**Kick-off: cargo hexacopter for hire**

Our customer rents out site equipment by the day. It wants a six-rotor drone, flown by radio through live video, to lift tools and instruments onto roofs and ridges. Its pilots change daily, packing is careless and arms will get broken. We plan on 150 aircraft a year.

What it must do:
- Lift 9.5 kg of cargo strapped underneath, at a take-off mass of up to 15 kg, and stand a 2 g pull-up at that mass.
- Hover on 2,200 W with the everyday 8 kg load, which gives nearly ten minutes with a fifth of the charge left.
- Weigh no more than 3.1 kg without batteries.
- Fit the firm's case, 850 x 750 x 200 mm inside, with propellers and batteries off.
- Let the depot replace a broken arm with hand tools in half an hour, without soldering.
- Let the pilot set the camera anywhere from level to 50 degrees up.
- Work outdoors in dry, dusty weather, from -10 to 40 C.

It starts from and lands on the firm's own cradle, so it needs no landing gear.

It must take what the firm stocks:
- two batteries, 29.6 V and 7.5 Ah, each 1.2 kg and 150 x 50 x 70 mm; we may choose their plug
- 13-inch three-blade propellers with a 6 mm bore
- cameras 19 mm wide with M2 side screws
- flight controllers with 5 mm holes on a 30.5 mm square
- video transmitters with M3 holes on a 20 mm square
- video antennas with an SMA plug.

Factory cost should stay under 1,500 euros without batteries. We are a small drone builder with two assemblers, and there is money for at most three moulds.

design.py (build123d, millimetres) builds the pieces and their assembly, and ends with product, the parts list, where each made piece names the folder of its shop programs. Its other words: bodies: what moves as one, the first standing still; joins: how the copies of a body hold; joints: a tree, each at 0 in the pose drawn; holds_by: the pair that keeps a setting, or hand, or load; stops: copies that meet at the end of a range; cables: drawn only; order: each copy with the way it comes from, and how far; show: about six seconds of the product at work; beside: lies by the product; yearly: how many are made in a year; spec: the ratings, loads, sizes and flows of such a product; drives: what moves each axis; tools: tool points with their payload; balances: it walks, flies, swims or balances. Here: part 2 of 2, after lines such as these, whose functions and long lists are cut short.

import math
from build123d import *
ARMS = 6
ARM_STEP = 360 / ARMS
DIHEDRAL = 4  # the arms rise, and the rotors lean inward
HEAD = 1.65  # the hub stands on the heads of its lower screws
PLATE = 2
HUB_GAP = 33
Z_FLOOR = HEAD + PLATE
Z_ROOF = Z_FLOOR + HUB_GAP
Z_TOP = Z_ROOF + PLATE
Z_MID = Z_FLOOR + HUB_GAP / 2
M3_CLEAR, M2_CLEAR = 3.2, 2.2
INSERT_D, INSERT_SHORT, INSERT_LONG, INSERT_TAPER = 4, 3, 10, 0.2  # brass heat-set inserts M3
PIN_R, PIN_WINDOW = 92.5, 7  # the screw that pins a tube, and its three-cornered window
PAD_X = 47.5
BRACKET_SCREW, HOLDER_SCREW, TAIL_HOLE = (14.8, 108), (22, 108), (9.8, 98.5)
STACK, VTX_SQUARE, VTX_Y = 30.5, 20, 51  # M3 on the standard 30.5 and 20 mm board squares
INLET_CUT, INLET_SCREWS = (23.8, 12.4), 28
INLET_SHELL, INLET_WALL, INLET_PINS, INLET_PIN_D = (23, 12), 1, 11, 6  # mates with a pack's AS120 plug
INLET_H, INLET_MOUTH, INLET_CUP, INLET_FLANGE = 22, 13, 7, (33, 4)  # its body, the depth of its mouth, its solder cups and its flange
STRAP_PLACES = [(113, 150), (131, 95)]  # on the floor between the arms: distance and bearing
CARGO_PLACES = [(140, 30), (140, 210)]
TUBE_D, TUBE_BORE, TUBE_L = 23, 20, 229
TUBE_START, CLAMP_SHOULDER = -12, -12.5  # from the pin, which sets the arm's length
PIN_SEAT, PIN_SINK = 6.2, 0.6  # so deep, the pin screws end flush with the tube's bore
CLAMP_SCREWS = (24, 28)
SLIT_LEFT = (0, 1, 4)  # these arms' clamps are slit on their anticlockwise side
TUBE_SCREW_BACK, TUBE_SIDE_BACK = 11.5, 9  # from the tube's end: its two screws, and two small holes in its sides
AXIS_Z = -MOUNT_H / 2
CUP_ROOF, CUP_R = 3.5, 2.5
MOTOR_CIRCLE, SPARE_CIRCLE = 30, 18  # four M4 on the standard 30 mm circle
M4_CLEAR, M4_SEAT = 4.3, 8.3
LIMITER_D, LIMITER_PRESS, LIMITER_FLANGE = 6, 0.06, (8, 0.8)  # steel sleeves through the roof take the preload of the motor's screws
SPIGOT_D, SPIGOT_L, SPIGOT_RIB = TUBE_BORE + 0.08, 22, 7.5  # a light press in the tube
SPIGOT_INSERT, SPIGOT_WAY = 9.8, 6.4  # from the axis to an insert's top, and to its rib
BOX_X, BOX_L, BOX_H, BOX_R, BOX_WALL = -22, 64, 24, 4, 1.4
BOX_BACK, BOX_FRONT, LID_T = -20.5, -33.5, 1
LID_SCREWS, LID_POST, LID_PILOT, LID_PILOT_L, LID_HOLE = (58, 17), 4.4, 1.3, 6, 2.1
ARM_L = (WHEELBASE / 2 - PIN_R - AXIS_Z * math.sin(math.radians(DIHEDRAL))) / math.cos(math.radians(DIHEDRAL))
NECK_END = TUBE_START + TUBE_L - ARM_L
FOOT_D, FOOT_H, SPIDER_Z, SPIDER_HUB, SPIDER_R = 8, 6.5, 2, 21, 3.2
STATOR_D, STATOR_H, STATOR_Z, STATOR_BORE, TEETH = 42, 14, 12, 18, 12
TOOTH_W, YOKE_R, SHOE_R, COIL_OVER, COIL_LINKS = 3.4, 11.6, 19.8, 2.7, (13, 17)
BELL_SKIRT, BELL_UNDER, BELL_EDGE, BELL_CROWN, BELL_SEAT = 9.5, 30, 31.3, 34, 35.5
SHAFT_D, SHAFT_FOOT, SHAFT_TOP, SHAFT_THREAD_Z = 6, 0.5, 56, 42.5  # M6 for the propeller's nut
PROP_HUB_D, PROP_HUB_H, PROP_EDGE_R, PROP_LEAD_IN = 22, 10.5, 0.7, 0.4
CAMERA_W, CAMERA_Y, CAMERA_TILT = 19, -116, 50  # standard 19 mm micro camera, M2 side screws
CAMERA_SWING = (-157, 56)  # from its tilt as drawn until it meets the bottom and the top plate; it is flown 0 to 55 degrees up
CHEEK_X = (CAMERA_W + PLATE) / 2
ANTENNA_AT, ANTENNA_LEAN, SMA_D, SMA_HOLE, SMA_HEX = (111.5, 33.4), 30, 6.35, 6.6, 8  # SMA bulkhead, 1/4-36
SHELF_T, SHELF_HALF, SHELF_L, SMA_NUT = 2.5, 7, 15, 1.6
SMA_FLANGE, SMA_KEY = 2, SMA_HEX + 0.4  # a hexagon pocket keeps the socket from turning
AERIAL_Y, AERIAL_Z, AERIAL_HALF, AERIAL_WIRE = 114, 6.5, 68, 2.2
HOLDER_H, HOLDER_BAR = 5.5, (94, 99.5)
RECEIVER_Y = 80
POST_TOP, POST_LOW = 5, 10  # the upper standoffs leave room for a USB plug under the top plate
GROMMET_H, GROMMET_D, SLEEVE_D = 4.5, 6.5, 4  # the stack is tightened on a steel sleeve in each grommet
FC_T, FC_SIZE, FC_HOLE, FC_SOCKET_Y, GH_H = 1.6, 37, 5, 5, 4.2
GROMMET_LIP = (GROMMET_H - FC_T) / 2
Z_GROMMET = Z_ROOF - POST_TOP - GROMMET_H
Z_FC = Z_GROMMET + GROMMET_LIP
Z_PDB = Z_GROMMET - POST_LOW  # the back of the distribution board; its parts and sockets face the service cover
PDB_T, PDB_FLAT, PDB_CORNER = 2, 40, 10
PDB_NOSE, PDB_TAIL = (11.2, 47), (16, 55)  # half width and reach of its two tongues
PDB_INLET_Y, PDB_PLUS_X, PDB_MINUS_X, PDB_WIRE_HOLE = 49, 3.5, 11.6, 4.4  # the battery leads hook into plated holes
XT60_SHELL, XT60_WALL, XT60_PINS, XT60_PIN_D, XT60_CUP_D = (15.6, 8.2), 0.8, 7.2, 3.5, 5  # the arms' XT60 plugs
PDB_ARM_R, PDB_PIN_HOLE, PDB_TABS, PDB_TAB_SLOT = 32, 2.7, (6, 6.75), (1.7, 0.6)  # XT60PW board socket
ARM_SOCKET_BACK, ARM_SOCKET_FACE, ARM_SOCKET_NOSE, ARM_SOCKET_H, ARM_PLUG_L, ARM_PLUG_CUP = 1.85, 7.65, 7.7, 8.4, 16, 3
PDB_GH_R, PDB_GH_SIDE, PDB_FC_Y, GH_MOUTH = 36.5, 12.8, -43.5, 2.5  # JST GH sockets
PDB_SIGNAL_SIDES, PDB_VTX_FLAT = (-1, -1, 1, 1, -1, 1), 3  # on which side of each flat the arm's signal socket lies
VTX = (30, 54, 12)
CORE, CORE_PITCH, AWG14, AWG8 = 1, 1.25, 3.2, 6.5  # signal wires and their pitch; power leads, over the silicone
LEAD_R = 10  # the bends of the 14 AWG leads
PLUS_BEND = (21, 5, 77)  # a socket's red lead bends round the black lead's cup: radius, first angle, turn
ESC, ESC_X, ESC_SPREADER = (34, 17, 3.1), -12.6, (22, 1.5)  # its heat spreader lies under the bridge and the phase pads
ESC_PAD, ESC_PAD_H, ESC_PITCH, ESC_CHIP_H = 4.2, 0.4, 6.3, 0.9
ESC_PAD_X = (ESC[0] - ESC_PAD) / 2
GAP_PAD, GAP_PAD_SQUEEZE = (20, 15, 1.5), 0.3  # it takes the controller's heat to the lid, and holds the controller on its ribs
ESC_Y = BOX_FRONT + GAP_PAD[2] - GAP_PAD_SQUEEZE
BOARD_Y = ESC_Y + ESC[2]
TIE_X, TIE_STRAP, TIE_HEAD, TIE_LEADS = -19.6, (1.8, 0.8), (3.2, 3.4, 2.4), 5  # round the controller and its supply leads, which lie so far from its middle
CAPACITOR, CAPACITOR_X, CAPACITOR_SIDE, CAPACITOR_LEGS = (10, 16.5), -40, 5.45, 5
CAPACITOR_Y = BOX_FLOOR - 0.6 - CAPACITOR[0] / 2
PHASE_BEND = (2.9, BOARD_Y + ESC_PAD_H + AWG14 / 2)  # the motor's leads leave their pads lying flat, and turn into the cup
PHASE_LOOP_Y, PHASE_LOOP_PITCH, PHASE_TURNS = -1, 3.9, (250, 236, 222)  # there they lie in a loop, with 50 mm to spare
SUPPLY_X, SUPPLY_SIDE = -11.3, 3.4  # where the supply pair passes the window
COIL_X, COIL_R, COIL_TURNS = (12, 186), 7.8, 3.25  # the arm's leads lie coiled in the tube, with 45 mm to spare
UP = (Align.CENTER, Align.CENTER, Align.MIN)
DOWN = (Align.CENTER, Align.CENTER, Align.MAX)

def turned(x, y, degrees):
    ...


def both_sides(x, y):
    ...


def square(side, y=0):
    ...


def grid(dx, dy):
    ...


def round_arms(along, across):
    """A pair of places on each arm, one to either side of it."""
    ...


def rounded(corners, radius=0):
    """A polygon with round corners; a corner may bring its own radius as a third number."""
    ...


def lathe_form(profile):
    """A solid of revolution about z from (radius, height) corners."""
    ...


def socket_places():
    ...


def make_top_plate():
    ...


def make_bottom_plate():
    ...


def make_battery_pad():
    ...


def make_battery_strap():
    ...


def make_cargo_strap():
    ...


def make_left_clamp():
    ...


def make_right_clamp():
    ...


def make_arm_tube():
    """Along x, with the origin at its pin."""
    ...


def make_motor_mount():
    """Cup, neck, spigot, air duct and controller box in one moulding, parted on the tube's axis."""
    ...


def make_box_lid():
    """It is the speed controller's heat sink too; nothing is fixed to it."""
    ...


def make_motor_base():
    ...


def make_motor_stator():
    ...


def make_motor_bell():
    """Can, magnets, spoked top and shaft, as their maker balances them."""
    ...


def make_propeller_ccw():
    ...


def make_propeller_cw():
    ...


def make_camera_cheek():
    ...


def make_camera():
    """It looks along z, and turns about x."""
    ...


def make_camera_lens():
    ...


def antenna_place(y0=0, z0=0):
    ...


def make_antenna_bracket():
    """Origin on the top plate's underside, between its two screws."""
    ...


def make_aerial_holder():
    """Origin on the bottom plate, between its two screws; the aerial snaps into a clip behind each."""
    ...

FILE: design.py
def make_aerial():
    with BuildPart() as aerial:
        with Locations(Rot(0, 90, 0)):
            Cylinder(AERIAL_WIRE / 2, 2 * AERIAL_HALF)
            with Locations((0, 0, AERIAL_HALF - 5), (0, 0, 5 - AERIAL_HALF)):
                Cylinder(1.5, 10)
        with BuildSketch():
            Polygon((-11, 2), (-11, -2), (-3, -4), (-2, -8), (2, -8), (3, -4), (11, -2), (11, 2), align=None)
        extrude(amount=2.2, both=True)
    return aerial.part


def make_antenna_socket():
    """SMA bulkhead jack; z = 0 is the face that its flange bears on."""
    with BuildPart() as socket:
        with BuildSketch():
            RegularPolygon(SMA_HEX / 2, 6, major_radius=False, rotation=30)
        extrude(amount=-SMA_FLANGE)
        Cylinder(SMA_D / 2, 9.5, align=UP)
        Cylinder(1.6, 8, align=DOWN)
    return socket.part


def make_antenna_plug():
    with BuildPart() as plug:
        with BuildSketch():
            RegularPolygon(SMA_HEX / 2, 6, major_radius=False)
        extrude(amount=8.5)
        Cylinder(SMA_D / 2, 9.5 - SHELF_T - SMA_NUT - 0.4, align=UP, mode=Mode.SUBTRACT)
    return plug.part


def make_video_antenna():
    return lathe_form([(0, 0), (2.8, 0), (2.8, 12), (2.2, 12.5), (2.2, 19), (1.6, 19.5), (1.6, 116), (3, 119), (5, 119), (5.8, 119.8), (5.8, 131), (5, 132), (0, 132)])


# ================================================================ electrics
def distribution_outline():
    """A flat for each arm; a tongue aft for the battery leads, and one forward for the flight controller's plug."""
    step = math.radians(ARM_STEP)
    corner = PDB_FLAT * math.tan(step / 2)
    on_flat = lambda x: (PDB_FLAT - x * math.cos(step)) / math.sin(step)
    (nose_x, nose_y), (tail_x, tail_y) = PDB_NOSE, PDB_TAIL
    side = [(nose_x, -nose_y, 1), (nose_x, -on_flat(nose_x), 2), (PDB_FLAT, -corner, PDB_CORNER), (PDB_FLAT, corner, PDB_CORNER), (tail_x, on_flat(tail_x), 2), (tail_x, tail_y, 3)]
    return rounded(side + [(-x, y, r) for x, y, r in side[::-1]])


def make_distribution_board():
    outline = distribution_outline()
    with BuildPart() as board:
        with BuildSketch():
            add(outline)
            with PolarLocations(PDB_ARM_R + PDB_TABS[0], ARMS):
                with GridLocations(0, 2 * PDB_TABS[1], 1, 2):
                    SlotOverall(*PDB_TAB_SLOT, mode=Mode.SUBTRACT)
        extrude(amount=PDB_T)
        with Locations(*square(STACK)):
            Hole(M3_CLEAR / 2)
        with Locations(*round_arms(PDB_ARM_R, XT60_PINS / 2)):
            Hole(PDB_PIN_HOLE / 2)
        with Locations(*both_sides(PDB_PLUS_X, PDB_INLET_Y), *both_sides(PDB_MINUS_X, PDB_INLET_Y)):
            Hole(PDB_WIRE_HOLE / 2)
    return board.part


def make_flight_controller():
    """No socket faces aft, where the transmitter hangs."""
    with BuildPart() as fc:
        with BuildSketch():
            RectangleRounded(FC_SIZE, FC_SIZE, 3)
            with PolarLocations(STACK / math.sqrt(2), 4, 45):
                Circle(FC_HOLE / 2, mode=Mode.SUBTRACT)
                Rectangle(FC_HOLE, FC_HOLE / 2, align=(Align.MIN, Align.CENTER), mode=Mode.SUBTRACT)
        extrude(amount=FC_T)
        # processor, gyro, barometer, video chip, flash, boot button and USB socket
        for x, y, size in [(-3, -2, (10, 10, 1.4)), (7, 0, (2.5, 3, 0.9)), (7, 7, (2.5, 2, 0.9)), (-2, 9, (9.7, 4.4, 1.1)), (-9.5, -10.5, (4, 4, 1.5)), (8.5, -16.5, (4, 3, 1.6)), (0, -15, (9, 7.4, 3.2))]:
            with Locations((x, y, FC_T)):
                Box(*size, align=UP)
        with Locations((0, 0, FC_T)):
            with GridLocations(FC_SIZE - 5, 2 * FC_SOCKET_Y, 2, 2):
                Box(4.2, 7, 2.9, align=UP)  # signal sockets
            with Locations((0, FC_SIZE / 2 - 1.8)):
                with GridLocations(2.2, 0, 10, 1):
                    Box(1.6, 3, 0.2, align=UP)  # spare solder pads
        with Locations((-5, 3, 0), (5, 3, 0)):
            Box(5, 5, 2, align=DOWN)  # the regulators' coils
        with Locations((0, 2.5 - FC_SIZE / 2, 0)):
            Box(19.5, 4.2, GH_H, align=DOWN)  # thirteen-way socket for the distribution board
    return fc.part


def make_grommet():
    bore, waist, lip = SLEEVE_D / 2, FC_HOLE / 2, GROMMET_D / 2
    return lathe_form([(bore, 0), (lip, 0), (lip, GROMMET_LIP), (waist, GROMMET_LIP), (waist, GROMMET_LIP + FC_T), (lip, GROMMET_LIP + FC_T), (lip, GROMMET_H), (bore, GROMMET_H)])


def make_grommet_sleeve():
    return lathe_form([(1.55, 0), (SLEEVE_D / 2, 0), (SLEEVE_D / 2, GROMMET_H), (1.55, GROMMET_H)])


def make_video_transmitter():
    """It hangs from z = 0, fan and fins downward."""
    w, l, h = VTX
    with BuildPart() as vtx:
        with BuildSketch():
            RectangleRounded(w, l, 2.5)
        extrude(amount=-h)
        with BuildSketch(Plane.XY.offset(-h)):
            with Locations((0, -12)):
                Circle(10.5)
                Circle(4, mode=Mode.SUBTRACT)
                with PolarLocations(7, 3, 90):
                    Rectangle(9, 1.5, mode=Mode.SUBTRACT)
            with Locations((0, 13.5)):
                with GridLocations(3.6, 0, 7, 1):
                    Rectangle(1.8, 23)
        extrude(amount=3, mode=Mode.SUBTRACT)
        with BuildSketch(Plane.XY.offset(-h)):  # a ring round the fan, grooves ahead of it, and the air's outlet
            with Locations((0, -12)):
                Circle(12)
                Circle(11.3, mode=Mode.SUBTRACT)
            with Locations((0, 1 - l / 2)):
                with GridLocations(3.6, 0, 5, 1):
                    Rectangle(1.2, 2)
            with Locations((0, l / 2)):
                Rectangle(16, 8)
        extrude(amount=0.8, mode=Mode.SUBTRACT)
        with Locations(*square(VTX_SQUARE)):
            Cylinder(1.5, 5, align=DOWN, mode=Mode.SUBTRACT)
    return vtx.part


def make_receiver():
    with BuildPart() as receiver:
        Box(11, 18, 2.2, align=UP)
        with Locations((0, -1, 2.2)):
            Box(8, 10, 1.3, align=UP)
        with Locations((0, 7, 2.2)):
            Cylinder(1.2, 1.5, align=UP)
    return receiver.part


def make_speed_controller():
    """Its heat spreader lies on z = 0; supply and signal pads at -x, phase pads at +x."""
    (l, w, h), (spreader_l, spreader_t) = ESC, ESC_SPREADER
    with BuildPart() as esc:
        with Locations(((l - spreader_l) / 2, 0)):
            Box(spreader_l, w, spreader_t, align=UP)
        with Locations((0, 0, spreader_t)):
            Box(l, w, h - spreader_t, align=UP)
        with Locations((0, 0, h)):
            with Locations((5.3, 0)):
                with GridLocations(6.4, 5.4, 2, 3):
                    Box(6, 5, 1, align=UP)  # the bridge
            with Locations((-2.8, 0)):
                with GridLocations(0, 1.8, 1, 9):
                    Box(2, 1.25, 1.2, align=UP)  # ceramic capacitors
            with Locations((-8, 3), (-8, -3)):
                Box(4.5, 4.5, ESC_CHIP_H, align=UP)  # processor and gate driver
            with Locations((ESC_PAD_X, 0), *grid(2 * ESC_PAD_X, 2 * ESC_PITCH)):
                Box(ESC_PAD, ESC_PAD, ESC_PAD_H, align=UP)
            with Locations((-ESC_PAD_X, 0)):
                with GridLocations(0, 1.6, 1, 3):
                    Box(2.6, 1, ESC_PAD_H, align=UP)  # signal, ground and telemetry
    return esc.part


def make_gap_pad():
    with BuildPart() as pad:
        Box(*GAP_PAD, align=DOWN)
    return pad.part


def make_lead_tie():
    """Drawn tight, in the controller's coordinates."""
    (_, w, h), (strap_w, strap_t), r = ESC, TIE_STRAP, AWG14 / 2
    top = h + ESC_CHIP_H + AWG14
    side = [(w / 2, ESC_SPREADER[1]), (w / 2, h), (TIE_LEADS + 0.7 * r, top, r)]
    bundle = rounded(side + [(-y, *rest) for y, *rest in side[::-1]])
    with BuildPart() as tie:
        with BuildSketch(Plane.YZ):
            add(bundle)
            offset(amount=strap_t)
            add(bundle, mode=Mode.SUBTRACT)
        extrude(amount=strap_w / 2, both=True)
        with Locations((0, 0, top)):
            Box(*TIE_HEAD, align=UP)
    return tie.part


def make_capacitor():
    with BuildPart() as can:
        Cylinder(CAPACITOR[0] / 2, CAPACITOR[1])
        fillet(can.edges().filter_by(GeomType.CIRCLE), 0.6)
    return can.part


def plug_section(shell, less=0, key=2.5):
    """Plus lies at the square end, toward +x; minus at the chamfered end."""
    l, w = shell
    return rounded([(l / 2 - less, -w / 2 + less), (l / 2 - less, w / 2 - less), (key - l / 2, w / 2 - less), (less - l / 2, w / 2 - key), (less - l / 2, key - w / 2), (key - l / 2, less - w / 2)], 1.2 - less)


def make_battery_socket():
    """AS120 panel plug; its flange bears on z = 0 from below."""
    outer, inner = (plug_section(INLET_SHELL, less, INLET_SHELL[1] / 3) for less in (0, INLET_WALL))
    with BuildPart() as socket:
        with BuildSketch():
            RectangleRounded(INLET_FLANGE[0], INLET_SHELL[1], 2.5)
        extrude(amount=-INLET_FLANGE[1])
        with BuildSketch(Plane.XY.offset(PLATE)):
            add(outer)
        extrude(amount=-INLET_H)
        with BuildSketch(Plane.XY.offset(PLATE)):
            add(inner)
        extrude(amount=-INLET_MOUTH, mode=Mode.SUBTRACT)
        with GridLocations(INLET_SCREWS, 0, 2, 1):
            Hole(1)
        with GridLocations(INLET_PINS, 0, 2, 1):
            Hole(INLET_PIN_D / 2)
    return socket.part


def make_socket_pin():
    r, foot = INLET_PIN_D / 2, PLATE - INLET_H - INLET_CUP
    return lathe_form([(0, foot), (r, foot), (r, 0), (r - 0.8, 0.8), (0, 0.8)])


ARM_FACE = Plane((ARM_SOCKET_FACE, 0, ARM_SOCKET_H / 2), (0, 1, 0), (1, 0, 0))  # where an arm's plug meets its socket


def make_arm_socket():
    """XT60PW, female; it lies on z = 0 with the origin between its legs, and faces +x."""
    half, nose = XT60_SHELL[0] / 2, plug_section(XT60_SHELL, XT60_WALL + 0.1)
    plan = rounded([(-ARM_SOCKET_BACK, -half, 3.5), (ARM_SOCKET_FACE, -half), (ARM_SOCKET_FACE, half), (-ARM_SOCKET_BACK, half, 3.5)])
    with BuildPart() as socket:
        extrude(plan, amount=ARM_SOCKET_H)
        with BuildSketch(ARM_FACE):
            add(nose)
            with GridLocations(XT60_PINS, 0, 2, 1):
                Circle(XT60_PIN_D / 2, mode=Mode.SUBTRACT)
        extrude(amount=ARM_SOCKET_NOSE)
        with BuildSketch():
            with GridLocations(0, XT60_PINS, 1, 2):
                Circle(PDB_PIN_HOLE / 2 - 0.1)
            with Locations((PDB_TABS[0], PDB_TABS[1]), (PDB_TABS[0], -PDB_TABS[1])):
                SlotOverall(*(size - 0.2 for size in PDB_TAB_SLOT))
        extrude(amount=-PDB_T - 1)
    return socket.part


def make_arm_plug():
    """XT60, male; its mouth lies on z = 0, and its solder cups point to +z."""
    outer, inner, deep = plug_section(XT60_SHELL), plug_section(XT60_SHELL, XT60_WALL), ARM_SOCKET_NOSE + 0.2
    with BuildPart() as plug:
        extrude(outer, amount=ARM_PLUG_L)
        extrude(inner, amount=deep, mode=Mode.SUBTRACT)
        with GridLocations(XT60_PINS, 0, 2, 1):
            with Locations((0, 0, 1)):
                Cylinder(XT60_PIN_D / 2, deep, align=UP)
            with Locations((0, 0, ARM_PLUG_L)):
                Cylinder(XT60_CUP_D / 2, ARM_PLUG_CUP, align=UP)
    return plug.part


# ================================================================ standard parts
def screw(d, length, head, key, key_deep):
    """head: its outline from the rim of the bearing face to the axis."""
    body = lathe_form([(0, -length), (0.38 * d, -length), (d / 2, 0.12 * d - length), (d / 2, 0), *head])
    with BuildPart() as part:
        add(body)
        with BuildSketch(Plane.XY.offset(head[-1][1])):
            RegularPolygon(key / 2, 6, major_radius=False)
        extrude(amount=-key_deep, mode=Mode.SUBTRACT)
    return part.part


def make_button_screw(length, d=3):
    """ISO 7380."""
    dome = [(2.85, 0), (2.85, 0.25), (2.6, 0.66), (2, 1.25), (1.25, HEAD), (0, HEAD)]
    return screw(d, length, [(r * d / 3, z * d / 3) for r, z in dome], {3: 2, 4: 2.5}[d], 1.1 * d / 3)


def make_cap_screw(length):
    """ISO 4762, M2."""
    return screw(2, length, [(1.9, 0), (1.9, 1.8), (1.7, 2), (0, 2)], 1.5, 1.1)


def make_pan_screw(d, length, head_d, head_h):
    return screw(d, length, [(head_d / 2, 0), (head_d / 2, 0.45 * head_h), (0.3 * head_d, head_h), (0, head_h)], 0.6 * d, 0.6 * head_h)


def make_lid_screw():
    body = lathe_form([(0, -6), (0.15, -6), (0.85, -4.64), (0.85, 0), (1.6, 0), (1.6, 0.8), (1.1, 1.4), (0, 1.4)])
    with BuildPart() as part:
        add(body)
        with Locations(Pos(0, 0, 1.4), Pos(0, 0, 1.4) * Rot(0, 0, 90)):
            Box(1.7, 0.4, 0.8, align=DOWN, mode=Mode.SUBTRACT)
    return part.part


def make_insert(length):
    return lathe_form([(1.5, -length), (INSERT_D / 2, -length), (INSERT_D / 2, 0), (1.5, 0)])


def make_limiter():
    """It ends flush with the motor's face, z = 0."""
    bore, r, rim, under = M4_CLEAR / 2, LIMITER_D / 2, LIMITER_FLANGE[0] / 2, -CUP_ROOF - LIMITER_FLANGE[1]
    return lathe_form([(bore, under), (rim, under), (rim, -CUP_ROOF), (r, -CUP_ROOF), (r, -0.2), (r - 0.2, 0), (bore, 0)])


def make_standoff(length, flats=5.5):
    """M3, tapped through."""
    with BuildPart() as standoff:
        Cylinder(0.59 * flats, length, align=UP)
        chamfer(standoff.edges().filter_by(GeomType.CIRCLE), 0.08 * flats)  # turned ends, which cut the hexagon's corners
        with BuildSketch():
            RegularPolygon(flats / 2, 6, major_radius=False, rotation=30)
        extrude(amount=length, mode=Mode.INTERSECT)
        Hole(1.5)
    return standoff.part


def make_nut(d, flats, height):
    with BuildPart() as nut:
        with BuildSketch():
            RegularPolygon(flats / 2, 6, major_radius=False)
            Circle(d / 2, mode=Mode.SUBTRACT)
        extrude(amount=height)
    return nut.part


def make_propeller_nut():
    crown = lathe_form([(3, 0), (7.1, 0), (7.1, 1.1), (5, 2), (4.9, 6), (4.7, 7.3), (4, 8), (3, 8)])
    with BuildPart() as nut:
        add(crown)
        with BuildSketch():
            RegularPolygon(5, 6, major_radius=False)
            Circle(3, mode=Mode.SUBTRACT)
        extrude(amount=5.8)
    return nut.part


# ================================================================ places
FLIP = Rot(180, 0, 0)
arms = range(ARMS)
roots = [Rot(0, 0, k * ARM_STEP) * Pos(PIN_R, 0, Z_MID) for k in arms]
tubes = [root * Rot(0, -DIHEDRAL, 0) for root in roots]
motors = [tube * Pos(ARM_L, 0, -AXIS_Z) for tube in tubes]
lids = [motor * Pos(BOX_X, BOX_FRONT - LID_T, AXIS_Z) * Rot(-90, 0, 0) for motor in motors]
escs = [motor * Pos(ESC_X, ESC_Y, AXIS_Z) * Rot(-90, 0, 0) for motor in motors]
cans = [motor * Pos(CAPACITOR_X, CAPACITOR_Y, AXIS_Z + s * CAPACITOR_SIDE) * Rot(0, 90, 0) for motor in motors for s in (1, -1)]
props = [motor * Pos(0, 0, BELL_SEAT) * Rot(0, 0, 180) for motor in motors]
sockets = [Pos(0, 0, Z_ROOF) * place for place in socket_places()]
pdb = Pos(0, 0, Z_PDB) * Rot(0, 180, 0)
flat_of = lambda k: (ARMS // 2 - k) % ARMS  # the board is turned over
flats = [pdb * Rot(0, 0, i * ARM_STEP) * Pos(0, 0, PDB_T) for i in arms]
outlets = [flats[flat_of(k)] * Pos(PDB_ARM_R, 0, 0) for k in arms]
arm_plugs = [outlet * ARM_FACE.location for outlet in outlets]
camera_place = Pos(0, CAMERA_Y, Z_MID) * Rot(90 - CAMERA_TILT, 0, 0)
antenna = antenna_place()
clamp_screws = [root * Pos(x, y, 0) for root in roots for x, y in grid(*CLAMP_SCREWS)]
pin_screws = [root * side * Pos(0, 0, HUB_GAP / 2 - PIN_SINK) for root in roots for side in (Location(), FLIP)]
tube_screws = [motor * Pos(NECK_END - TUBE_SCREW_BACK, 0, AXIS_Z) * side for motor in motors for side in (Location(), FLIP)]

motor_screws = [motor * Rot(0, 0, 45 + 90 * i) * Pos(MOTOR_CIRCLE / 2, 0, 0) for motor in motors for i in range(4)]

if __name__ == "__main__":
    pad, tube, mount, lid, cheek = make_battery_pad(), make_arm_tube(), make_motor_mount(), make_box_lid(), make_camera_cheek()
    left_clamp, right_clamp, prop_ccw, prop_cw = make_left_clamp(), make_right_clamp(), make_propeller_ccw(), make_propeller_cw()
    base, stator, bell, limiter, strap, cargo_strap = make_motor_base(), make_motor_stator(), make_motor_bell(), make_limiter(), make_battery_strap(), make_cargo_strap()
    esc, capacitor, socket, pin = make_speed_controller(), make_capacitor(), make_battery_socket(), make_socket_pin()
    gap_pad, lead_tie, arm_socket, arm_plug = make_gap_pad(), make_lead_tie(), make_arm_socket(), make_arm_plug()
    m3x5, m3x6, m3x16, m3x30 = (make_button_screw(length) for length in (5, 6, 16, 30))
    m2x5, m4x10, m2x6, lid_screw = make_cap_screw(5), make_button_screw(10, 4), make_pan_screw(2, 6, 4, 1.6), make_lid_screw()
    short_insert, long_insert = make_insert(INSERT_SHORT), make_insert(INSERT_LONG)
    prop_nut, grommet, sleeve, top_post, low_post = make_propeller_nut(), make_grommet(), make_grommet_sleeve(), make_standoff(POST_TOP), make_standoff(POST_LOW)
    assembly = Compound(children=[
        Pos(0, 0, HEAD) * make_bottom_plate(),  # Bottom plate-1
        Pos(0, 0, Z_ROOF) * make_top_plate(),  # Top plate-1
        *[Pos(x, 0, Z_TOP) * pad for x in (PAD_X, -PAD_X)],  # Battery pad
        *[roots[k] * left_clamp for k in arms if k in SLIT_LEFT],  # Left root clamp
        *[roots[k] * right_clamp for k in arms if k not in SLIT_LEFT],  # Right root clamp
        *[at * Pos(0, 0, -HUB_GAP / 2) * FLIP * long_insert for at in clamp_screws],  # Clamp insert
        *[at * Pos(0, 0, HUB_GAP / 2 + PLATE) * m3x30 for at in clamp_screws],  # Clamp screw, thread lock
        *[at * FLIP * Pos(0, 0, HUB_GAP / 2 + PLATE) * m3x6 for at in clamp_screws],  # Bottom screw, thread lock
        *[at * short_insert for at in pin_screws],  # Pin insert
        *[at * m3x6 for at in pin_screws],  # Pin screw, thread lock
        *[at * tube for at in tubes],  # Arm tube
        *[at * mount for at in motors],  # Motor mount
        *[at * Pos(0, 0, SPIGOT_INSERT) * short_insert for at in tube_screws],  # Spigot insert
        *[at * Pos(0, 0, TUBE_D / 2) * m3x5 for at in tube_screws],  # Tube screw, thread lock
        *[at * lid for at in lids],  # Box lid
        *[at * Pos(x, y, 0) * FLIP * lid_screw for at in lids for x, y in grid(*LID_SCREWS)],  # Lid screw
        *[at * esc for at in escs],  # Speed controller
        *[at * Pos((ESC[0] - ESC_SPREADER[0]) / 2, 0) * gap_pad for at in escs],  # Thermal pad
        *[at * Pos(TIE_X - ESC_X, 0) * lead_tie for at in escs],  # Cable tie
        *[at * capacitor for at in cans],  # Capacitor
        *[at * base for at in motors],  # Motor base
        *[at * Pos(0, 0, STATOR_Z) * stator for at in motors],  # Motor stator
        *[at * bell for at in motors],  # Motor bell
        *[at * limiter for at in motor_screws],  # Compression limiter
        *[at * Pos(0, 0, -CUP_ROOF - LIMITER_FLANGE[1]) * FLIP * m4x10 for at in motor_screws],  # Motor screw, thread lock
        *[at * prop_ccw for at in props[0::2]],  # Propeller CCW
        *[at * prop_cw for at in props[1::2]],  # Propeller CW
        *[at * Pos(0, 0, PROP_HUB_H) * prop_nut for at in props],  # Propeller nut
        *[Plane((x - PLATE / 2, CAMERA_Y, Z_MID), (0, 1, 0), (1, 0, 0)).location * cheek for x in (CHEEK_X, -CHEEK_X)],  # Camera cheek
        camera_place * make_camera(),  # Camera-1
        camera_place * Pos(0, 0, 18) * make_camera_lens(),  # Camera lens-1
        *[camera_place * Pos(s * (CHEEK_X + PLATE / 2), 0, 0) * Rot(0, s * 90, 0) * m2x5 for s in (1, -1)],  # Camera screw, thread lock
        Pos(0, BRACKET_SCREW[1], Z_ROOF) * make_antenna_bracket(),  # Antenna bracket-1
        Pos(0, HOLDER_SCREW[1], Z_FLOOR) * make_aerial_holder(),  # Aerial holder-1
        *[Pos(x, y, Z_ROOF) * short_insert for x, y in both_sides(*BRACKET_SCREW)],  # Tail insert
        *[Pos(x, y, Z_FLOOR) * FLIP * short_insert for x, y in both_sides(*HOLDER_SCREW)],  # Tail insert
        *[Pos(x, y, Z_TOP) * m3x6 for x, y in both_sides(*BRACKET_SCREW)],  # Tail screw, thread lock
        *[Pos(x, y, HEAD) * FLIP * m3x6 for x, y in both_sides(*HOLDER_SCREW)],  # Tail screw, thread lock
        antenna * Pos(0, 0, -SHELF_T) * make_antenna_socket(),  # Antenna socket-1
        antenna * make_nut(SMA_D, SMA_HEX, SMA_NUT),  # Antenna socket nut-1
        antenna * Pos(0, 0, SMA_NUT + 0.4) * make_antenna_plug(),  # Antenna plug-1
        antenna * Pos(0, 0, SMA_NUT + 8.9) * make_video_antenna(),  # Video antenna-1
        Pos(0, AERIAL_Y, AERIAL_Z) * make_aerial(),  # Receiver aerial-1
        Pos(0, RECEIVER_Y, Z_FLOOR) * make_receiver(),  # Receiver-1
        Pos(0, VTX_Y, Z_ROOF) * make_video_transmitter(),  # Video transmitter-1
        *[Pos(x, y, Z_TOP) * m3x6 for x, y in square(VTX_SQUARE, VTX_Y)],  # Transmitter screw, thread lock
        *[at * socket for at in sockets],  # Battery socket
        *[at * Pos(s * INLET_PINS / 2, 0, 0) * pin for at in sockets for s in (1, -1)],  # Socket pin
        *[at * Pos(s * INLET_SCREWS / 2, 0, PLATE) * m2x6 for at in sockets for s in (1, -1)],  # Socket screw, thread lock
        *[Pos(x, y, Z_TOP) * m3x16 for x, y in square(STACK)],  # Stack screw, thread lock
        *[Pos(x, y, Z_ROOF - POST_TOP) * top_post for x, y in square(STACK)],  # Upper standoff
        *[Pos(x, y, Z_GROMMET) * grommet for x, y in square(STACK)],  # Grommet
        *[Pos(x, y, Z_GROMMET) * sleeve for x, y in square(STACK)],  # Grommet sleeve
        Pos(0, 0, Z_FC) * make_flight_controller(),  # Flight controller-1
        *[Pos(x, y, Z_PDB) * low_post for x, y in square(STACK)],  # Lower standoff
        pdb * make_distribution_board(),  # Distribution board-1
        *[Pos(x, y, Z_PDB - PDB_T) * FLIP * m3x6 for x, y in square(STACK)],  # Board screw, thread lock
        *[at * arm_socket for at in outlets],  # Arm socket
        *[at * arm_plug for at in arm_plugs],  # Arm plug
        *[Rot(0, 0, bearing) * Pos(r, 0, 0) * strap for r, bearing in STRAP_PLACES],  # Battery strap
        *[Rot(0, 0, bearing) * Pos(r, 0, 0) * cargo_strap for r, bearing in CARGO_PLACES],  # Cargo strap
    ])


# ================================================================ the product
def spot(place, x=0, y=0, z=0):
    return [round(v, 3) for v in (place * Pos(x, y, z)).position]


def way(place, x, y, z):
    return [round(v, 6) for v in ((place * Pos(x, y, z)).position - place.position).normalized()]


def of(name, k, each=1):
    """The copies of a piece that belong to arm k."""
    return [f"{name}-{k * each + i + 1}" for i in range(each)]


def one(name, k):
    return of(name, k)[0]


def clamp_of(k):
    left = k in SLIT_LEFT
    return one("Left root clamp" if left else "Right root clamp", sum((j in SLIT_LEFT) == left for j in range(k)))


def prop_of(k):
    return one("Propeller CW" if k % 2 else "Propeller CCW", k // 2)


def put(copies, source, travel):
    return {"put": copies if isinstance(copies, list) else [copies], "from": source, "travel": travel}


def thread(d, pitch, start, end, male=False):
    return {"male": male, "d": d, "pitch": pitch, "from": list(start), "to": list(end)}


def lead(d, colour, *points):
    """points: (place, point, direction), all on the frame."""
    return {"d": d, "finish": f"{colour} rubber", "through": [["frame", spot(place, *at), way(place, *to)] for place, at, to in points]}


def bend(place, start, heading, toward, radius):
    """A lead's points through a quarter circle."""
    u, v = Vector(heading), Vector(toward)
    return [(place, Vector(start) + (u * math.sin(a) + v * (1 - math.cos(a))) * radius, u * math.cos(a) + v * math.sin(a)) for a in (0, math.pi / 4, math.pi / 2)]


def traced(place, path, steps):
    """A lead's points along path(t), for t from 0 to 1."""
    return [(place, path(i / steps), path(i / steps + 0.001) - path(i / steps - 0.001)) for i in range(steps + 1)]


def ribbon(*colours):
    """Cores side by side, at the pitch of their plug."""
    return [(colour, (i - (len(colours) - 1) / 2) * CORE_PITCH) for i, colour in enumerate(colours)]


ROTORS = ["left rotor", "rear left rotor", "rear right rotor", "right rotor", "front right rotor", "front left rotor"]
HUB, ABOVE, BELOW = Location(), [0, 0, 1], [0, 0, -1]
LOCK = ", thread lock"


def motor_of(k):
    return [one(piece, k) for piece in ("Motor base", "Motor stator", "Motor bell")]


def arm_joins(k):
    mount, esc = one("Motor mount", k), one("Speed controller", k)
    return [
        [one("Arm tube", k), clamp_of(k), "clamp"], [one("Arm tube", k), mount, "press"],
        [one("Thermal pad", k), esc, "glue"],  # self-adhesive on this side only
        [one("Cable tie", k), esc, "tie"], *[[copy, mount, "glue"] for copy in of("Capacitor", k, 2)],  # the cans are bedded in silicone
        # all inserts are knurled, and melted in
        *[[copy, clamp_of(k), "press"] for copy in of("Clamp insert", k, 4) + of("Pin insert", k, 2)],
        *[[copy, mount, "press"] for copy in of("Spigot insert", k, 2) + of("Compression limiter", k, 4)],
        [one("Arm socket", k), "Distribution board-1", "solder"],
        [one("Arm plug", k), one("Arm socket", k), "press"],  # its slit pins grip in the socket, and pull out by hand
    ]


def plug_in(copies, place, down):
    """Brought up from below, then pushed along the place's -z."""
    return {"put": copies, "path": [[(ARM_SOCKET_NOSE + 1) * v for v in way(place, 0, 0, 1)], [30 * v for v in down]]}


def arm_order(k):
    """All leads are drawn through the window, and soldered to the controller outside its box; their slack goes back into tube and cup."""
    up, down, inward, aside = (way(motors[k], *d) for d in ((0, 0, 1), (0, 0, -1), (-1, 0, 0), (0, -1, 0)))
    pair = lambda name, over, under: [put(of(name, k, 2)[0], over, 15), put(of(name, k, 2)[1], under, 15)]
    n = k + 1
    return [
        {"group": f"speed controller {n}", "steps": [{"put": of("Speed controller", k)}, {"put": of("Cable tie", k), "in_place": "tied"}]},
        {"group": f"clamp {n}", "steps": [{"put": [clamp_of(k)]}, put(of("Clamp insert", k, 4), BELOW, 15), *pair("Pin insert", ABOVE, BELOW)]},
        {"group": f"arm {n}", "steps": [
            {"put": of("Motor mount", k)}, *pair("Spigot insert", up, down), put(of("Compression limiter", k, 4), down, 30),
            put(of("Arm tube", k), inward, 30), *pair("Tube screw" + LOCK, up, down), put(f"@clamp {n}", inward, 45), *pair("Pin screw" + LOCK, ABOVE, BELOW),
            put(motor_of(k), up, 15), put(of("Motor screw" + LOCK, k, 4), down, 35),
            put(f"@speed controller {n}", aside, 15), put(of("Capacitor", k, 2), aside, 15),
            put(of("Thermal pad", k), aside, 10), put(of("Box lid", k), aside, 10), put(of("Lid screw", k, 4), aside, 12)]},
    ]


def service_coil(k, start):
    """A lead's turns in the tube, from that angle about its axis; they straighten as the controller is drawn out of its box."""
    def path(t):
        r = SUPPLY_SIDE + (COIL_R - SUPPLY_SIDE) * (1 - (2 * t - 1) ** 4) ** 2
        return Vector(COIL_X[0] + (COIL_X[1] - COIL_X[0]) * t, *turned(r, 0, start - 360 * COIL_TURNS * t))
    return traced(tubes[k], path, round(8 * COIL_TURNS))


def to_controller(k, d, side, at_tie, at_pad):
    """A lead's way from the spigot through cup and window, and back along the board under the tie, to lie flat on its pad."""
    motor, tie_y = motors[k], BOARD_Y + ESC_CHIP_H + AWG14 / 2

    def into_box(t):
        x, y = turned(LEAD_R, 0, -90 * t)
        return Vector(SUPPLY_X - LEAD_R + x, tie_y + LEAD_R + y, AXIS_Z + side + (at_tie - side) * t * t)
    return [*bend(motor, (SUPPLY_X - LEAD_R, 0, AXIS_Z + side), (1, 0, 0), (0, -1, 0), LEAD_R), *traced(motor, into_box, 3),
            (motor, (ESC_X - ESC_PAD_X - ESC_PAD / 3, BOARD_Y + ESC_PAD_H + d / 2, AXIS_Z + at_pad), (-1, 0, 0))]


def phase_lead(k, n):
    """The motor's own lead, counted from below: from its pad through the window, round the cup, and up through a vent to the stator."""
    motor, (x0, y0), turn = motors[k], PHASE_BEND, PHASE_TURNS[n]
    pad_z, loop_z = AXIS_Z + (n - 1) * ESC_PITCH, AXIS_Z - ESC_PITCH + n * PHASE_LOOP_PITCH

    def into_cup(t):
        x, y = turned(0, -LEAD_R, -90 * t)
        return Vector(x0 + x, y0 + LEAD_R + y, pad_z + (loop_z - pad_z) * t * t / 2)

    def loop(t):
        x, y = turned(-LEAD_R, 0, -turn * t)
        return Vector(x0 + x, PHASE_LOOP_Y + y, loop_z)
    rise = bend(motor, loop(1), turned(0, 1, -turn), ABOVE, LEAD_R)[1:]
    x, y, _ = rise[-1][1]
    return lead(AWG14, "black", (motor, (ESC_X + ESC[0] / 2, y0, pad_z), (-1, 0, 0)), *traced(motor, into_cup, 3), *traced(motor, loop, 8), *rise,
                (motor, (x, y, STATOR_Z - COIL_OVER - 0.5), ABOVE))


def arm_cables(k):
    """Supply pair and signal lead through the tube, the capacitors' legs, and the three phases: all fine-strand silicone wire."""
    tube, motor, flat, side = tubes[k], motors[k], flats[flat_of(k)], PDB_SIGNAL_SIDES[flat_of(k)]
    out, mouth, legs_x, pad_x, pad_y = (1, 0, 0), NECK_END - SPIGOT_L, CAPACITOR_X + CAPACITOR[1] / 2, ESC_X - ESC[0] / 2, BOARD_Y + ESC_PAD_H
    runs = []
    for colour, s in (("red", 1), ("black", -1)):
        runs.append(lead(AWG14, colour, (arm_plugs[k], (s * XT60_PINS / 2, 0, ARM_PLUG_L + ARM_PLUG_CUP), (0, 0, 1)), (tube, (TUBE_START - 2, -2.2 * s, -4), (1, 0, 0.15)),
                         *service_coil(k, 90 + 90 * s), (motor, (mouth + 6, 0, AXIS_Z + s * SUPPLY_SIDE), out), *to_controller(k, AWG14, s * SUPPLY_SIDE, s * TIE_LEADS, s * ESC_PITCH)))
        # each can has one leg on the pad next to it; its other leg is sleeved, and crosses to the far pad
        runs.append(lead(0.6, colour, (motor, (legs_x, CAPACITOR_Y - CAPACITOR_LEGS / 2, AXIS_Z + s * CAPACITOR_SIDE), out), (motor, (pad_x + 0.3, pad_y, AXIS_Z + s * CAPACITOR_SIDE), (1, 0.5, 0))))
        runs.append(lead(0.6, colour, (motor, (legs_x, CAPACITOR_Y + CAPACITOR_LEGS / 2, AXIS_Z - s * CAPACITOR_SIDE), (1, 0, s)),
                         (motor, (legs_x + 1.3 + 0.55 * s, CAPACITOR_Y + 1, AXIS_Z), (0, -0.4, s)), (motor, (pad_x + 0.3, pad_y, AXIS_Z + s * (ESC_PITCH - 1.8)), (0.4, -0.4, s))))
    # signal, ground and telemetry: three thin cores in one plug, drawn as one lead
    runs.append(lead(1.4, "white", (flat, (PDB_GH_R + GH_MOUTH, side * PDB_GH_SIDE, GH_H / 2), out), (flat, (PDB_FLAT + ARM_PLUG_L, side * (PDB_GH_SIDE - 2), -2), (1, -0.3 * side, -0.3)),
                     (tube, (TUBE_START - 2, -2 * side, 2), out), *service_coil(k, 90), (motor, (mouth + 15, 3, AXIS_Z), out), *to_controller(k, 1.4, 0, 0, 0)))
    return runs + [phase_lead(k, n) for n in range(3)]


def battery_leads(place, side):
    """Red leaves the socket's square end, black the chamfered end. Each is soldered sideways into its cup, and sleeved."""
    r, first, turn = PLUS_BEND
    plus_cup, minus_cup = (Vector(spot(place, s * INLET_PINS / 2, 0, PLATE - INLET_H - INLET_CUP / 2)) for s in (1, -1))

    def round_cup(t):
        x, y, _ = Vector(turned(0, r, first + turn * t)) - Vector(turned(0, r, first))
        return plus_cup + Vector(side * x, y)

    def to_board(start, x):
        slant = (start.X - side * x) / (start.Y - PDB_INLET_Y)
        return [(HUB, (side * x + slant * (y - PDB_INLET_Y), y, Z_PDB - PDB_T - AWG8 / 2), (-slant, -1, 0)) for y in (PDB_TAIL[1], PDB_INLET_Y)]
    plus, minus = to_board(round_cup(1), PDB_PLUS_X), to_board(minus_cup, PDB_MINUS_X)
    return [lead(AWG8, "red", *traced(HUB, round_cup, 3), *plus), lead(AWG8, "black", (HUB, minus_cup, minus[0][2]), *minus)]


def hub_cables():
    ahead, astern, left, right = (0, -1, 0), (0, 1, 0), (1, 0, 0), (-1, 0, 0)
    runs = [run for place, side in zip(sockets, (1, -1)) for run in battery_leads(place, side)]
    fc_z, fc_edge, gh_z, vtx_z = Z_FC + FC_T + 1.5, FC_SIZE / 2 - 0.4, Z_PDB - PDB_T - GH_H / 2, Z_ROOF - VTX[2] / 2
    # two telemetry lines, six motor signals, the battery's volts, each inlet's amps, and 5 V; the loop leaves the flight controller free on its grommets
    for colour, x in ribbon("green", *["white"] * 3, "red", "black", "yellow", "yellow", "blue", *["white"] * 3, "green"):
        runs.append(lead(CORE, colour, (HUB, (x, PDB_FC_Y - GH_MOUTH, gh_z), ahead), (HUB, (x, PDB_FC_Y - 12, Z_PDB + 1), ABOVE), (HUB, (x, PDB_FC_Y, Z_PDB + 6), astern),
                         (HUB, (x, -fc_edge, Z_FC - GH_H / 2), astern)))
    for colour, x in ribbon("red", "black"):  # 15 V
        runs.append(lead(CORE, colour, (HUB, (PDB_GH_R + GH_MOUTH, PDB_GH_SIDE - x, gh_z), left), (HUB, (PDB_FLAT + 7, 17 - x, Z_MID), (0, 0.6, 1)), (HUB, (38, 32 - x, vtx_z - 2), (-1, 0.8, 0.2)),
                         (HUB, (VTX[0] / 2, 40 - x, vtx_z), right)))
    for colour, x in ribbon("yellow", "black", "white"):  # video, and the transmitter's control line, in a slack loop
        runs.append(lead(CORE, colour, (HUB, (fc_edge, FC_SOCKET_Y - x, fc_z), left), (HUB, (33 + x, 19, fc_z - 1), astern), (HUB, (VTX[0] / 2, 33 + x, vtx_z), right)))
    for colour, x in ribbon("red", "black", "white", "green"):  # receiver, long enough to lay the bottom plate open
        runs.append(lead(CORE, colour, (HUB, (-fc_edge, FC_SOCKET_Y + x, fc_z), right), (HUB, (x - 42, 26, 27), astern), (HUB, (0.7 * x - 20, 50 - 0.7 * x, 21), (1, 1, 0)),
                         (HUB, (x, RECEIVER_Y - 13, 18), (0, 1, -0.8)), (HUB, (x, RECEIVER_Y - 7.5, Z_FLOOR + 2.2), BELOW)))
    for colour, x in ribbon("red", "black", "yellow"):  # camera, with slack for its whole tilt
        run = lead(CORE, colour, (HUB, (-fc_edge, -FC_SOCKET_Y - x, fc_z), right), (HUB, (x - 28, -22, fc_z - 2), ahead), (HUB, (x - 10, -66, 16), (0.5, -1, -0.5)), (HUB, (x, -90, 9), ahead))
        run["through"].append(["camera", spot(camera_place, x, -5, -7.5), way(camera_place, 0, 0, 1)])
        runs.append(run)
    return runs + [  # coaxial leads of the two aerials
        lead(1.2, "black", (HUB, (0, RECEIVER_Y + 7, Z_FLOOR + 4), (0, 1, 0.5)), (HUB, (0, sum(HOLDER_BAR) / 2, Z_FLOOR + HOLDER_H + 1.2), astern), (HUB, (0, AERIAL_Y - 8, AERIAL_Z + 0.8), (0, 1, -0.3))),
        lead(1.8, "black", (HUB, (0, VTX_Y + VTX[1] / 2, 27), astern), (HUB, (0, 97, 16.5), astern), (antenna, (0, 0, -SHELF_T - 8), (0, 0, 1))),
    ]


CARBON = "phenolic laminate"
BLACK = "blackened steel"
MOTOR = "brushless outrunner motor 4214, 440 KV, 50 A, 1569 W, sensorless, balanced, 4 x M4 on 30 mm, M6 shaft, with 14 AWG leads"
PROPELLER = "three-blade propeller 13 x 9, glass-filled nylon, balanced, 6 mm bore, "
CAMERA = "FPV micro camera 19 mm, 1/3 inch, 2.1 mm lens, 5 V 0.6 W"
ANTENNA = "5.8 GHz circular antenna, 3 dBi, SMA plug"
INLET = "AS120 anti-spark plug, male, with panel flange, 6 mm pins for 8 AWG, 60 A continuous, 120 A burst"
PEAK_TORQUE = 1.1
copies = lambda name, first, last: [f"{name}-{n}" for n in range(first, last + 1)]
tilt_screws = copies("Camera screw" + LOCK, 1, 2)

product = {
    "name": "13-inch FPV hexacopter drone",
    "yearly": 150,
    "pieces": {
        "Bottom plate": {"folder": "bottom_plate", "material": CARBON, "finish": "#262626 plastic"},
        "Top plate": {"folder": "top_plate", "material": CARBON, "finish": "#262626 plastic"},
        "Camera cheek": {"folder": "camera_cheek", "material": CARBON, "finish": "#303030 plastic"},
        "Arm tube": {"folder": "arm_tube", "material": CARBON, "finish": "#343434 plastic"},
        "Battery pad": {"folder": "battery_pad", "material": "rubber EPDM", "finish": "black rubber"},
        "Left root clamp": {"folder": "left_clamp", "material": "PA6-GF30", "finish": "#202020 plastic"},
        "Right root clamp": {"folder": "right_clamp", "material": "PA6-GF30", "finish": "#202020 plastic"},
        "Motor mount": {"folder": "motor_mount", "material": "PA6-GF30", "finish": "#202020 plastic"},
        "Antenna bracket": {"folder": "antenna_bracket", "material": "PA12", "finish": "#202020 plastic"},
        "Aerial holder": {"folder": "aerial_holder", "material": "PA12", "finish": "#202020 plastic"},
        "Box lid": {"folder": "box_lid", "material": "aluminium 5052-H32", "finish": "black anodised"},
        "Distribution board": {"folder": "distribution_board", "material": "FR4", "finish": "black plastic"},
        "Motor base": {"bought": MOTOR, "material": "aluminium", "finish": "black anodised", "grams": 24,
                       "threads": [thread(4, 0.7, (*turned(MOTOR_CIRCLE / 2, 0, a), 0), (*turned(MOTOR_CIRCLE / 2, 0, a), FOOT_H)) for a in (45, 135, 225, 315)]},
        "Motor stator": {"bought": MOTOR, "material": "copper", "finish": "#33261f paint", "grams": 134},
        "Motor bell": {"bought": MOTOR, "material": "steel", "finish": "black anodised", "grams": 78, "threads": [thread(SHAFT_D, 1, (0, 0, SHAFT_TOP), (0, 0, SHAFT_THREAD_Z), male=True)]},
        "Propeller CCW": {"bought": PROPELLER + "anticlockwise", "material": "PA6-GF30", "finish": "#333333 plastic", "grams": 31},
        "Propeller CW": {"bought": PROPELLER + "clockwise", "material": "PA6-GF30", "finish": "#333333 plastic", "grams": 31},
        "Compression limiter": {"bought": "flanged compression limiter for M4, 6 x 3.5, flange 8, stainless steel", "material": "stainless steel", "finish": "stainless steel", "grams": 0.6},
        "Battery strap": {"bought": "hook-and-loop battery strap 20 x 500, with buckle", "material": "nylon webbing", "finish": "black rubber", "grams": 12},
        "Cargo strap": {"bought": "nylon webbing strap 25 x 1000, with locking aluminium buckle, breaking load 2500 N", "material": "nylon webbing", "finish": "black rubber", "grams": 50},
        "Propeller nut": {"bought": "flanged nylon-insert lock nut M6, 10 across flats, 8 high", "material": "steel, class 8", "finish": BLACK, "grams": 4, "threads": [thread(6, 1, (0, 0, 0), (0, 0, 8))]},
        "Speed controller": {"bought": "brushless speed controller 80 A, for 8S, with 60 V bridge, sensorless, with telemetry", "material": "FR4", "finish": "black plastic", "grams": 14},
        "Thermal pad": {"bought": "thermal gap pad 20 x 15 x 1.5, soft acrylic rubber, 3 W/mK, adhesive on one side", "material": "rubber", "finish": "grey rubber", "grams": 1.2},
        "Cable tie": {"bought": "miniature cable tie 1.8 x 71, heat-stabilised nylon, 36 N", "material": "PA6", "finish": "black plastic", "grams": 0.1},
        "Capacitor": {"bought": "hybrid polymer capacitor 180 uF 63 V, 5.2 A ripple, 10 x 16.5", "material": "aluminium", "finish": "black plastic", "grams": 2},
        "Arm socket": {"bought": "XT60PW board socket, female, 60 A", "material": "PA6 with brass contacts", "finish": "black plastic", "grams": 4},
        "Arm plug": {"bought": "XT60 cable plug, male, 60 A", "material": "PA6 with brass contacts", "finish": "black plastic", "grams": 3.5},
        "Flight controller": {"bought": "flight controller board F405, 30.5 mm, gyro, barometer and two current inputs, 5 V 1.5 W", "material": "FR4", "finish": "black plastic", "grams": 10},
        "Grommet": {"bought": "soft-mount grommet for a 5 mm hole, bore 4", "material": "silicone", "finish": "black rubber", "grams": 0.1},
        "Grommet sleeve": {"bought": "spacer sleeve M3 x 4.5, outside 4, stainless steel", "material": "stainless steel", "finish": "stainless steel", "grams": 0.2},
        "Video transmitter": {"bought": "video transmitter 5.8 GHz with fan, 7-28 V, 12 W input", "material": "aluminium", "finish": "dark grey paint", "grams": 32,
                              "threads": [thread(3, 0.5, (x, y, 0), (x, y, -5)) for x, y in square(VTX_SQUARE)]},
        "Receiver": {"bought": "radio receiver 915 MHz, 5 V 0.5 W", "material": "FR4", "finish": "black plastic", "grams": 1.5},
        "Receiver aerial": {"bought": "T dipole aerial 915 MHz", "material": "TPE", "finish": "black rubber", "grams": 3.5},
        "Video antenna": {"bought": ANTENNA, "material": "ABS", "finish": "#3a3a3a plastic", "grams": 8},
        "Antenna plug": {"bought": ANTENNA, "material": "brass", "finish": "gold", "grams": 2.5, "threads": [thread(SMA_D, 0.706, (0, 0, 0), (0, 0, 5))]},
        "Antenna socket": {"bought": "SMA bulkhead jack 1/4-36 with pigtail", "material": "brass", "finish": "gold", "grams": 3.5, "threads": [thread(SMA_D, 0.706, (0, 0, 9.5), (0, 0, 0), male=True)]},
        "Antenna socket nut": {"bought": "SMA panel nut 1/4-36", "material": "brass", "finish": "gold", "grams": 0.3, "threads": [thread(SMA_D, 0.706, (0, 0, 0), (0, 0, SMA_NUT))]},
        "Camera": {"bought": CAMERA, "material": "aluminium", "finish": "#484848 plastic", "grams": 5.5,
                   "threads": [thread(2, 0.4, (s * CAMERA_W / 2, 0, 0), (s * (CAMERA_W / 2 - 4), 0, 0)) for s in (1, -1)]},
        "Camera lens": {"bought": CAMERA, "material": "glass", "finish": "#8a4a86 plastic", "grams": 0.4},
        "Battery socket": {"bought": INLET, "material": "PA6", "finish": "black plastic", "grams": 5,
                           "threads": [thread(2, 0.4, (s * INLET_SCREWS / 2, 0, 0), (s * INLET_SCREWS / 2, 0, -INLET_FLANGE[1])) for s in (1, -1)]},
        "Socket pin": {"bought": INLET, "material": "brass", "finish": "gold", "grams": 5},
        **{name: {"bought": f"hexagon standoff M3 x {length}, female-female, 5.5 across flats, brass", "material": "brass", "finish": "brass", "grams": grams,
                  "threads": [thread(3, 0.5, (0, 0, 0), (0, 0, length))]} for name, length, grams in (("Upper standoff", POST_TOP, 0.8), ("Lower standoff", POST_LOW, 1.7))},
        "Clamp insert": {"bought": "INSERT M3x10"},
        **{name: {"bought": "INSERT M3x3"} for name in ("Pin insert", "Spigot insert", "Tail insert")},
        **{name + LOCK: {"bought": size, "finish": "stainless steel"} for name, size in {
            "Clamp screw": "ISO7380 M3x30", "Bottom screw": "ISO7380 M3x6", "Pin screw": "ISO7380 M3x6",
            "Tail screw": "ISO7380 M3x6", "Transmitter screw": "ISO7380 M3x6", "Stack screw": "ISO7380 M3x16", "Board screw": "ISO7380 M3x6"}.items()},
        **{name + LOCK: {"bought": size, "finish": BLACK} for name, size in {
            "Tube screw": "ISO7380 M3x5", "Motor screw": "ISO7380 M4x10", "Socket screw": "ISO7045 M2x6", "Camera screw": "ISO4762 M2x5"}.items()},
        "Lid screw": {"bought": "TAPPING 1.7x6", "finish": BLACK},
    },
    "bodies": {
        "frame": ["Bottom plate-1"],
        **{name: [prop_of(k), one("Motor bell", k), one("Propeller nut", k)] for k, name in enumerate(ROTORS)},
        "camera": ["Camera-1", "Camera lens-1", *tilt_screws],
    },
    "joins": [
        *[join for k in arms for join in arm_joins(k)],
        *[[pad, "Top plate-1", "glue"] for pad in copies("Battery pad", 1, 2)],  # self-adhesive
        *[[insert, "Antenna bracket-1", "press"] for insert in copies("Tail insert", 1, 2)],
        *[[insert, "Aerial holder-1", "press"] for insert in copies("Tail insert", 3, 4)],
        ["Camera lens-1", "Camera-1", "glue"], ["Receiver-1", "Bottom plate-1", "glue"],  # the lens is part of the camera as sold; the receiver is on foam tape
        ["Receiver aerial-1", "Aerial holder-1", "snap"],
    ],
    "joints": [
        *[{"name": name, "type": "hinge", "on": "frame", "moves": name, "at": spot(motors[k], z=STATOR_Z), "axis": way(motors[k], 0, 0, 1)} for k, name in enumerate(ROTORS)],
        {"name": "camera tilt", "type": "hinge", "on": "frame", "moves": "camera", "at": [0, CAMERA_Y, Z_MID], "axis": [-1, 0, 0],
         "range": list(CAMERA_SWING), "holds_by": [tilt_screws[0], "Camera cheek-1"]},
    ],
    "stops": [{"joint": "camera tilt", "at": at, "between": ["Camera-1", plate]} for at, plate in zip(CAMERA_SWING, ("Bottom plate-1", "Top plate-1"))],
    # direct drive, 0.0217 N m/A: 35 A lasting, 50 A at peak; the speed is 440 rpm/V at 29.6 V unloaded, and 10000 rpm with its propeller
    "drives": [{"joint": name, "by": motor_of(k)[1:], "rated": 0.75, "peak": PEAK_TORQUE, "speed": 78000, "brake": False} for k, name in enumerate(ROTORS)],
    "tools": [{"on": "Bottom plate-1", "at": [0, 0, HEAD], "payload_kg": 9.5}],  # strapped under the hub, through the cargo slots
    "balances": True,
    "beside": copies("Battery strap", 1, 2) + copies("Cargo strap", 1, 2),  # they go through the plates' slots when the packs and the cargo go on

    # Battery rail, 29.6 V (33.6 V full), 120 A lasting, 270 A at peak: two 8S packs, sold apart -> two AS120 plugs, 60 A lasting each -> 8 AWG pairs
    #   -> distribution board, with shunts and an amplifier for each inlet, and a 58 V surge clamp -> an XT60 plug and a 14 AWG pair for each arm
    #   -> speed controller, 80 A, 60 V, with two capacitors for 10 A of ripple -> the motor's three 14 AWG leads, soldered flat on its pads -> motor, 50 A at peak.
    # The packs meet behind their shunts: they go on charged alike, and the second socket is live once the first is plugged.
    # 15 V rail, 1 A, fused, distribution board -> video transmitter and its fan -> coaxial lead -> antenna.
    # 5 V rail, 1 A, fused, distribution board -> thirteen-way lead -> flight controller -> receiver and camera.
    # Flight controller -> thirteen-way lead -> distribution board -> a plug and a signal lead for each arm; video: camera -> flight controller -> transmitter.
    # Hovering at 15 kg takes 6900 rpm, 0.5 N m and 90 A (101 A on nearly empty packs); 160 A lift 22 kg, and all six rotors at their peak 31 kg with 270 A.
    # The flight controller reads each inlet by itself, and holds the more loaded one to its plug's lasting 60 A. Above that, one heat budget allows 80 A for ten seconds,
    #   100 A for three or 135 A for one, and refills only under 60 A.
    #   If a pack is weak or unplugged (it gives under 45% as the rotors spin up), there is no take-off; in flight the other inlet's limit is lifted, and the pilot is told to land.
    # No fuse lies in the motors' rail, where it would drop the aircraft: each controller limits its current, and the flight controller warns of low cells.
    # No brakes or encoders: the controllers brake electrically and read the idle phase. The stop switch is on the pilot's radio.
    "cables": [*[run for k in arms for run in arm_cables(k)], *hub_cables()],
    # The hub is built and wired on the top plate; the bottom plate is its service cover, and comes off with the arms still clamped.
    "order": [  # each lead is soldered or plugged as its piece goes in
        *[step for k in arms for step in arm_order(k)],
        {"group": "nose", "steps": [
            {"put": ["Camera-1", "Camera lens-1"]}, put("Camera cheek-1", [1, 0, 0], 10), put(tilt_screws[0], [1, 0, 0], 10), put("Camera cheek-2", [-1, 0, 0], 10), put(tilt_screws[1], [-1, 0, 0], 10)]},
        {"group": "holder", "steps": [{"put": ["Aerial holder-1"]}, put(copies("Tail insert", 3, 4), BELOW, 10), put("Receiver aerial-1", ABOVE, 10)]},
        {"group": "bracket", "steps": [
            {"put": ["Antenna bracket-1"]}, put(copies("Tail insert", 1, 2), ABOVE, 10), put("Antenna socket-1", way(antenna, 0, 0, -1), 20), put("Antenna socket nut-1", way(antenna, 0, 0, 1), 15)]},
        {"group": "controller", "steps": [{"put": ["Flight controller-1"]}, put(copies("Grommet", 1, 4), ABOVE, 10), put(copies("Grommet sleeve", 1, 4), ABOVE, 10)]},
        {"group": "board", "steps": [{"put": ["Distribution board-1"]}, put(copies("Arm socket", 1, ARMS), BELOW, 10)]},
        {"group": "floor", "steps": [
            {"put": ["Bottom plate-1"]}, put("@holder", ABOVE, 20), put(copies("Tail screw" + LOCK, 3, 4), BELOW, 10), put("Receiver-1", ABOVE, 20)]},
        {"put": ["Top plate-1"]}, put(copies("Stack screw" + LOCK, 1, 4), ABOVE, 20), put(copies("Upper standoff", 1, 4), BELOW, 20), put("@controller", BELOW, 20),
        put(copies("Lower standoff", 1, 4), BELOW, 15), put("Video transmitter-1", BELOW, 30), put(copies("Transmitter screw" + LOCK, 1, 4), ABOVE, 10),
        *[put([one("Battery socket", i), *of("Socket pin", i, 2)], BELOW, 30) for i in range(2)], put(copies("Socket screw" + LOCK, 1, 4), ABOVE, 10),
        put("@bracket", BELOW, 30), put(copies("Tail screw" + LOCK, 1, 2), ABOVE, 10),
        *[step for k in arms for step in (put(f"@arm {k + 1}", BELOW, 60), put(of("Clamp screw" + LOCK, k, 4), ABOVE, 40))],
        put("@board", BELOW, 30), put(copies("Board screw" + LOCK, 1, 4), BELOW, 10), *[plug_in(of("Arm plug", k), arm_plugs[k], BELOW) for k in arms], put("@nose", BELOW, 60),
        put("@floor", BELOW, 30), put(copies("Bottom screw" + LOCK, 1, 4 * ARMS), BELOW, 10), put(copies("Battery pad", 1, 2), ABOVE, 10),
        put(["Antenna plug-1", "Video antenna-1"], way(antenna, 0, 0, 1), 15),
        *[step for k in arms for step in (put(prop_of(k), way(motors[k], 0, 0, 1), 30), put(of("Propeller nut", k), way(motors[k], 0, 0, 1), 20))],
        put(copies("Battery strap", 1, 2), ABOVE, 20), put(copies("Cargo strap", 1, 2), ABOVE, 20),
    ],
    "show": [
        {"move": {"camera tilt": -CAMERA_TILT - 60}, "seconds": 1.2},
        {"move": {"camera tilt": -20}, "seconds": 0.6},
        {"move": {name: 360 * (-1) ** k for k, name in enumerate(ROTORS)}, "seconds": 1.4, "steady": True},
        {"move": {name: 2160 * (-1) ** k for k, name in enumerate(ROTORS)}, "seconds": 3, "steady": True},
    ],
    "spec": {
        "grams": 3140, "volts": 29.6, "watts": 2200, "celsius": [-10, 40], "use": "outdoor",
        "loads": [{"on": "Motor mount-1", "newtons": 49, "way": ABOVE, "at": spot(motors[0])},  # twice a rotor's share of 15 kg
                  {"joint": ROTORS[0], "newton_metres": PEAK_TORQUE}],
    },
}
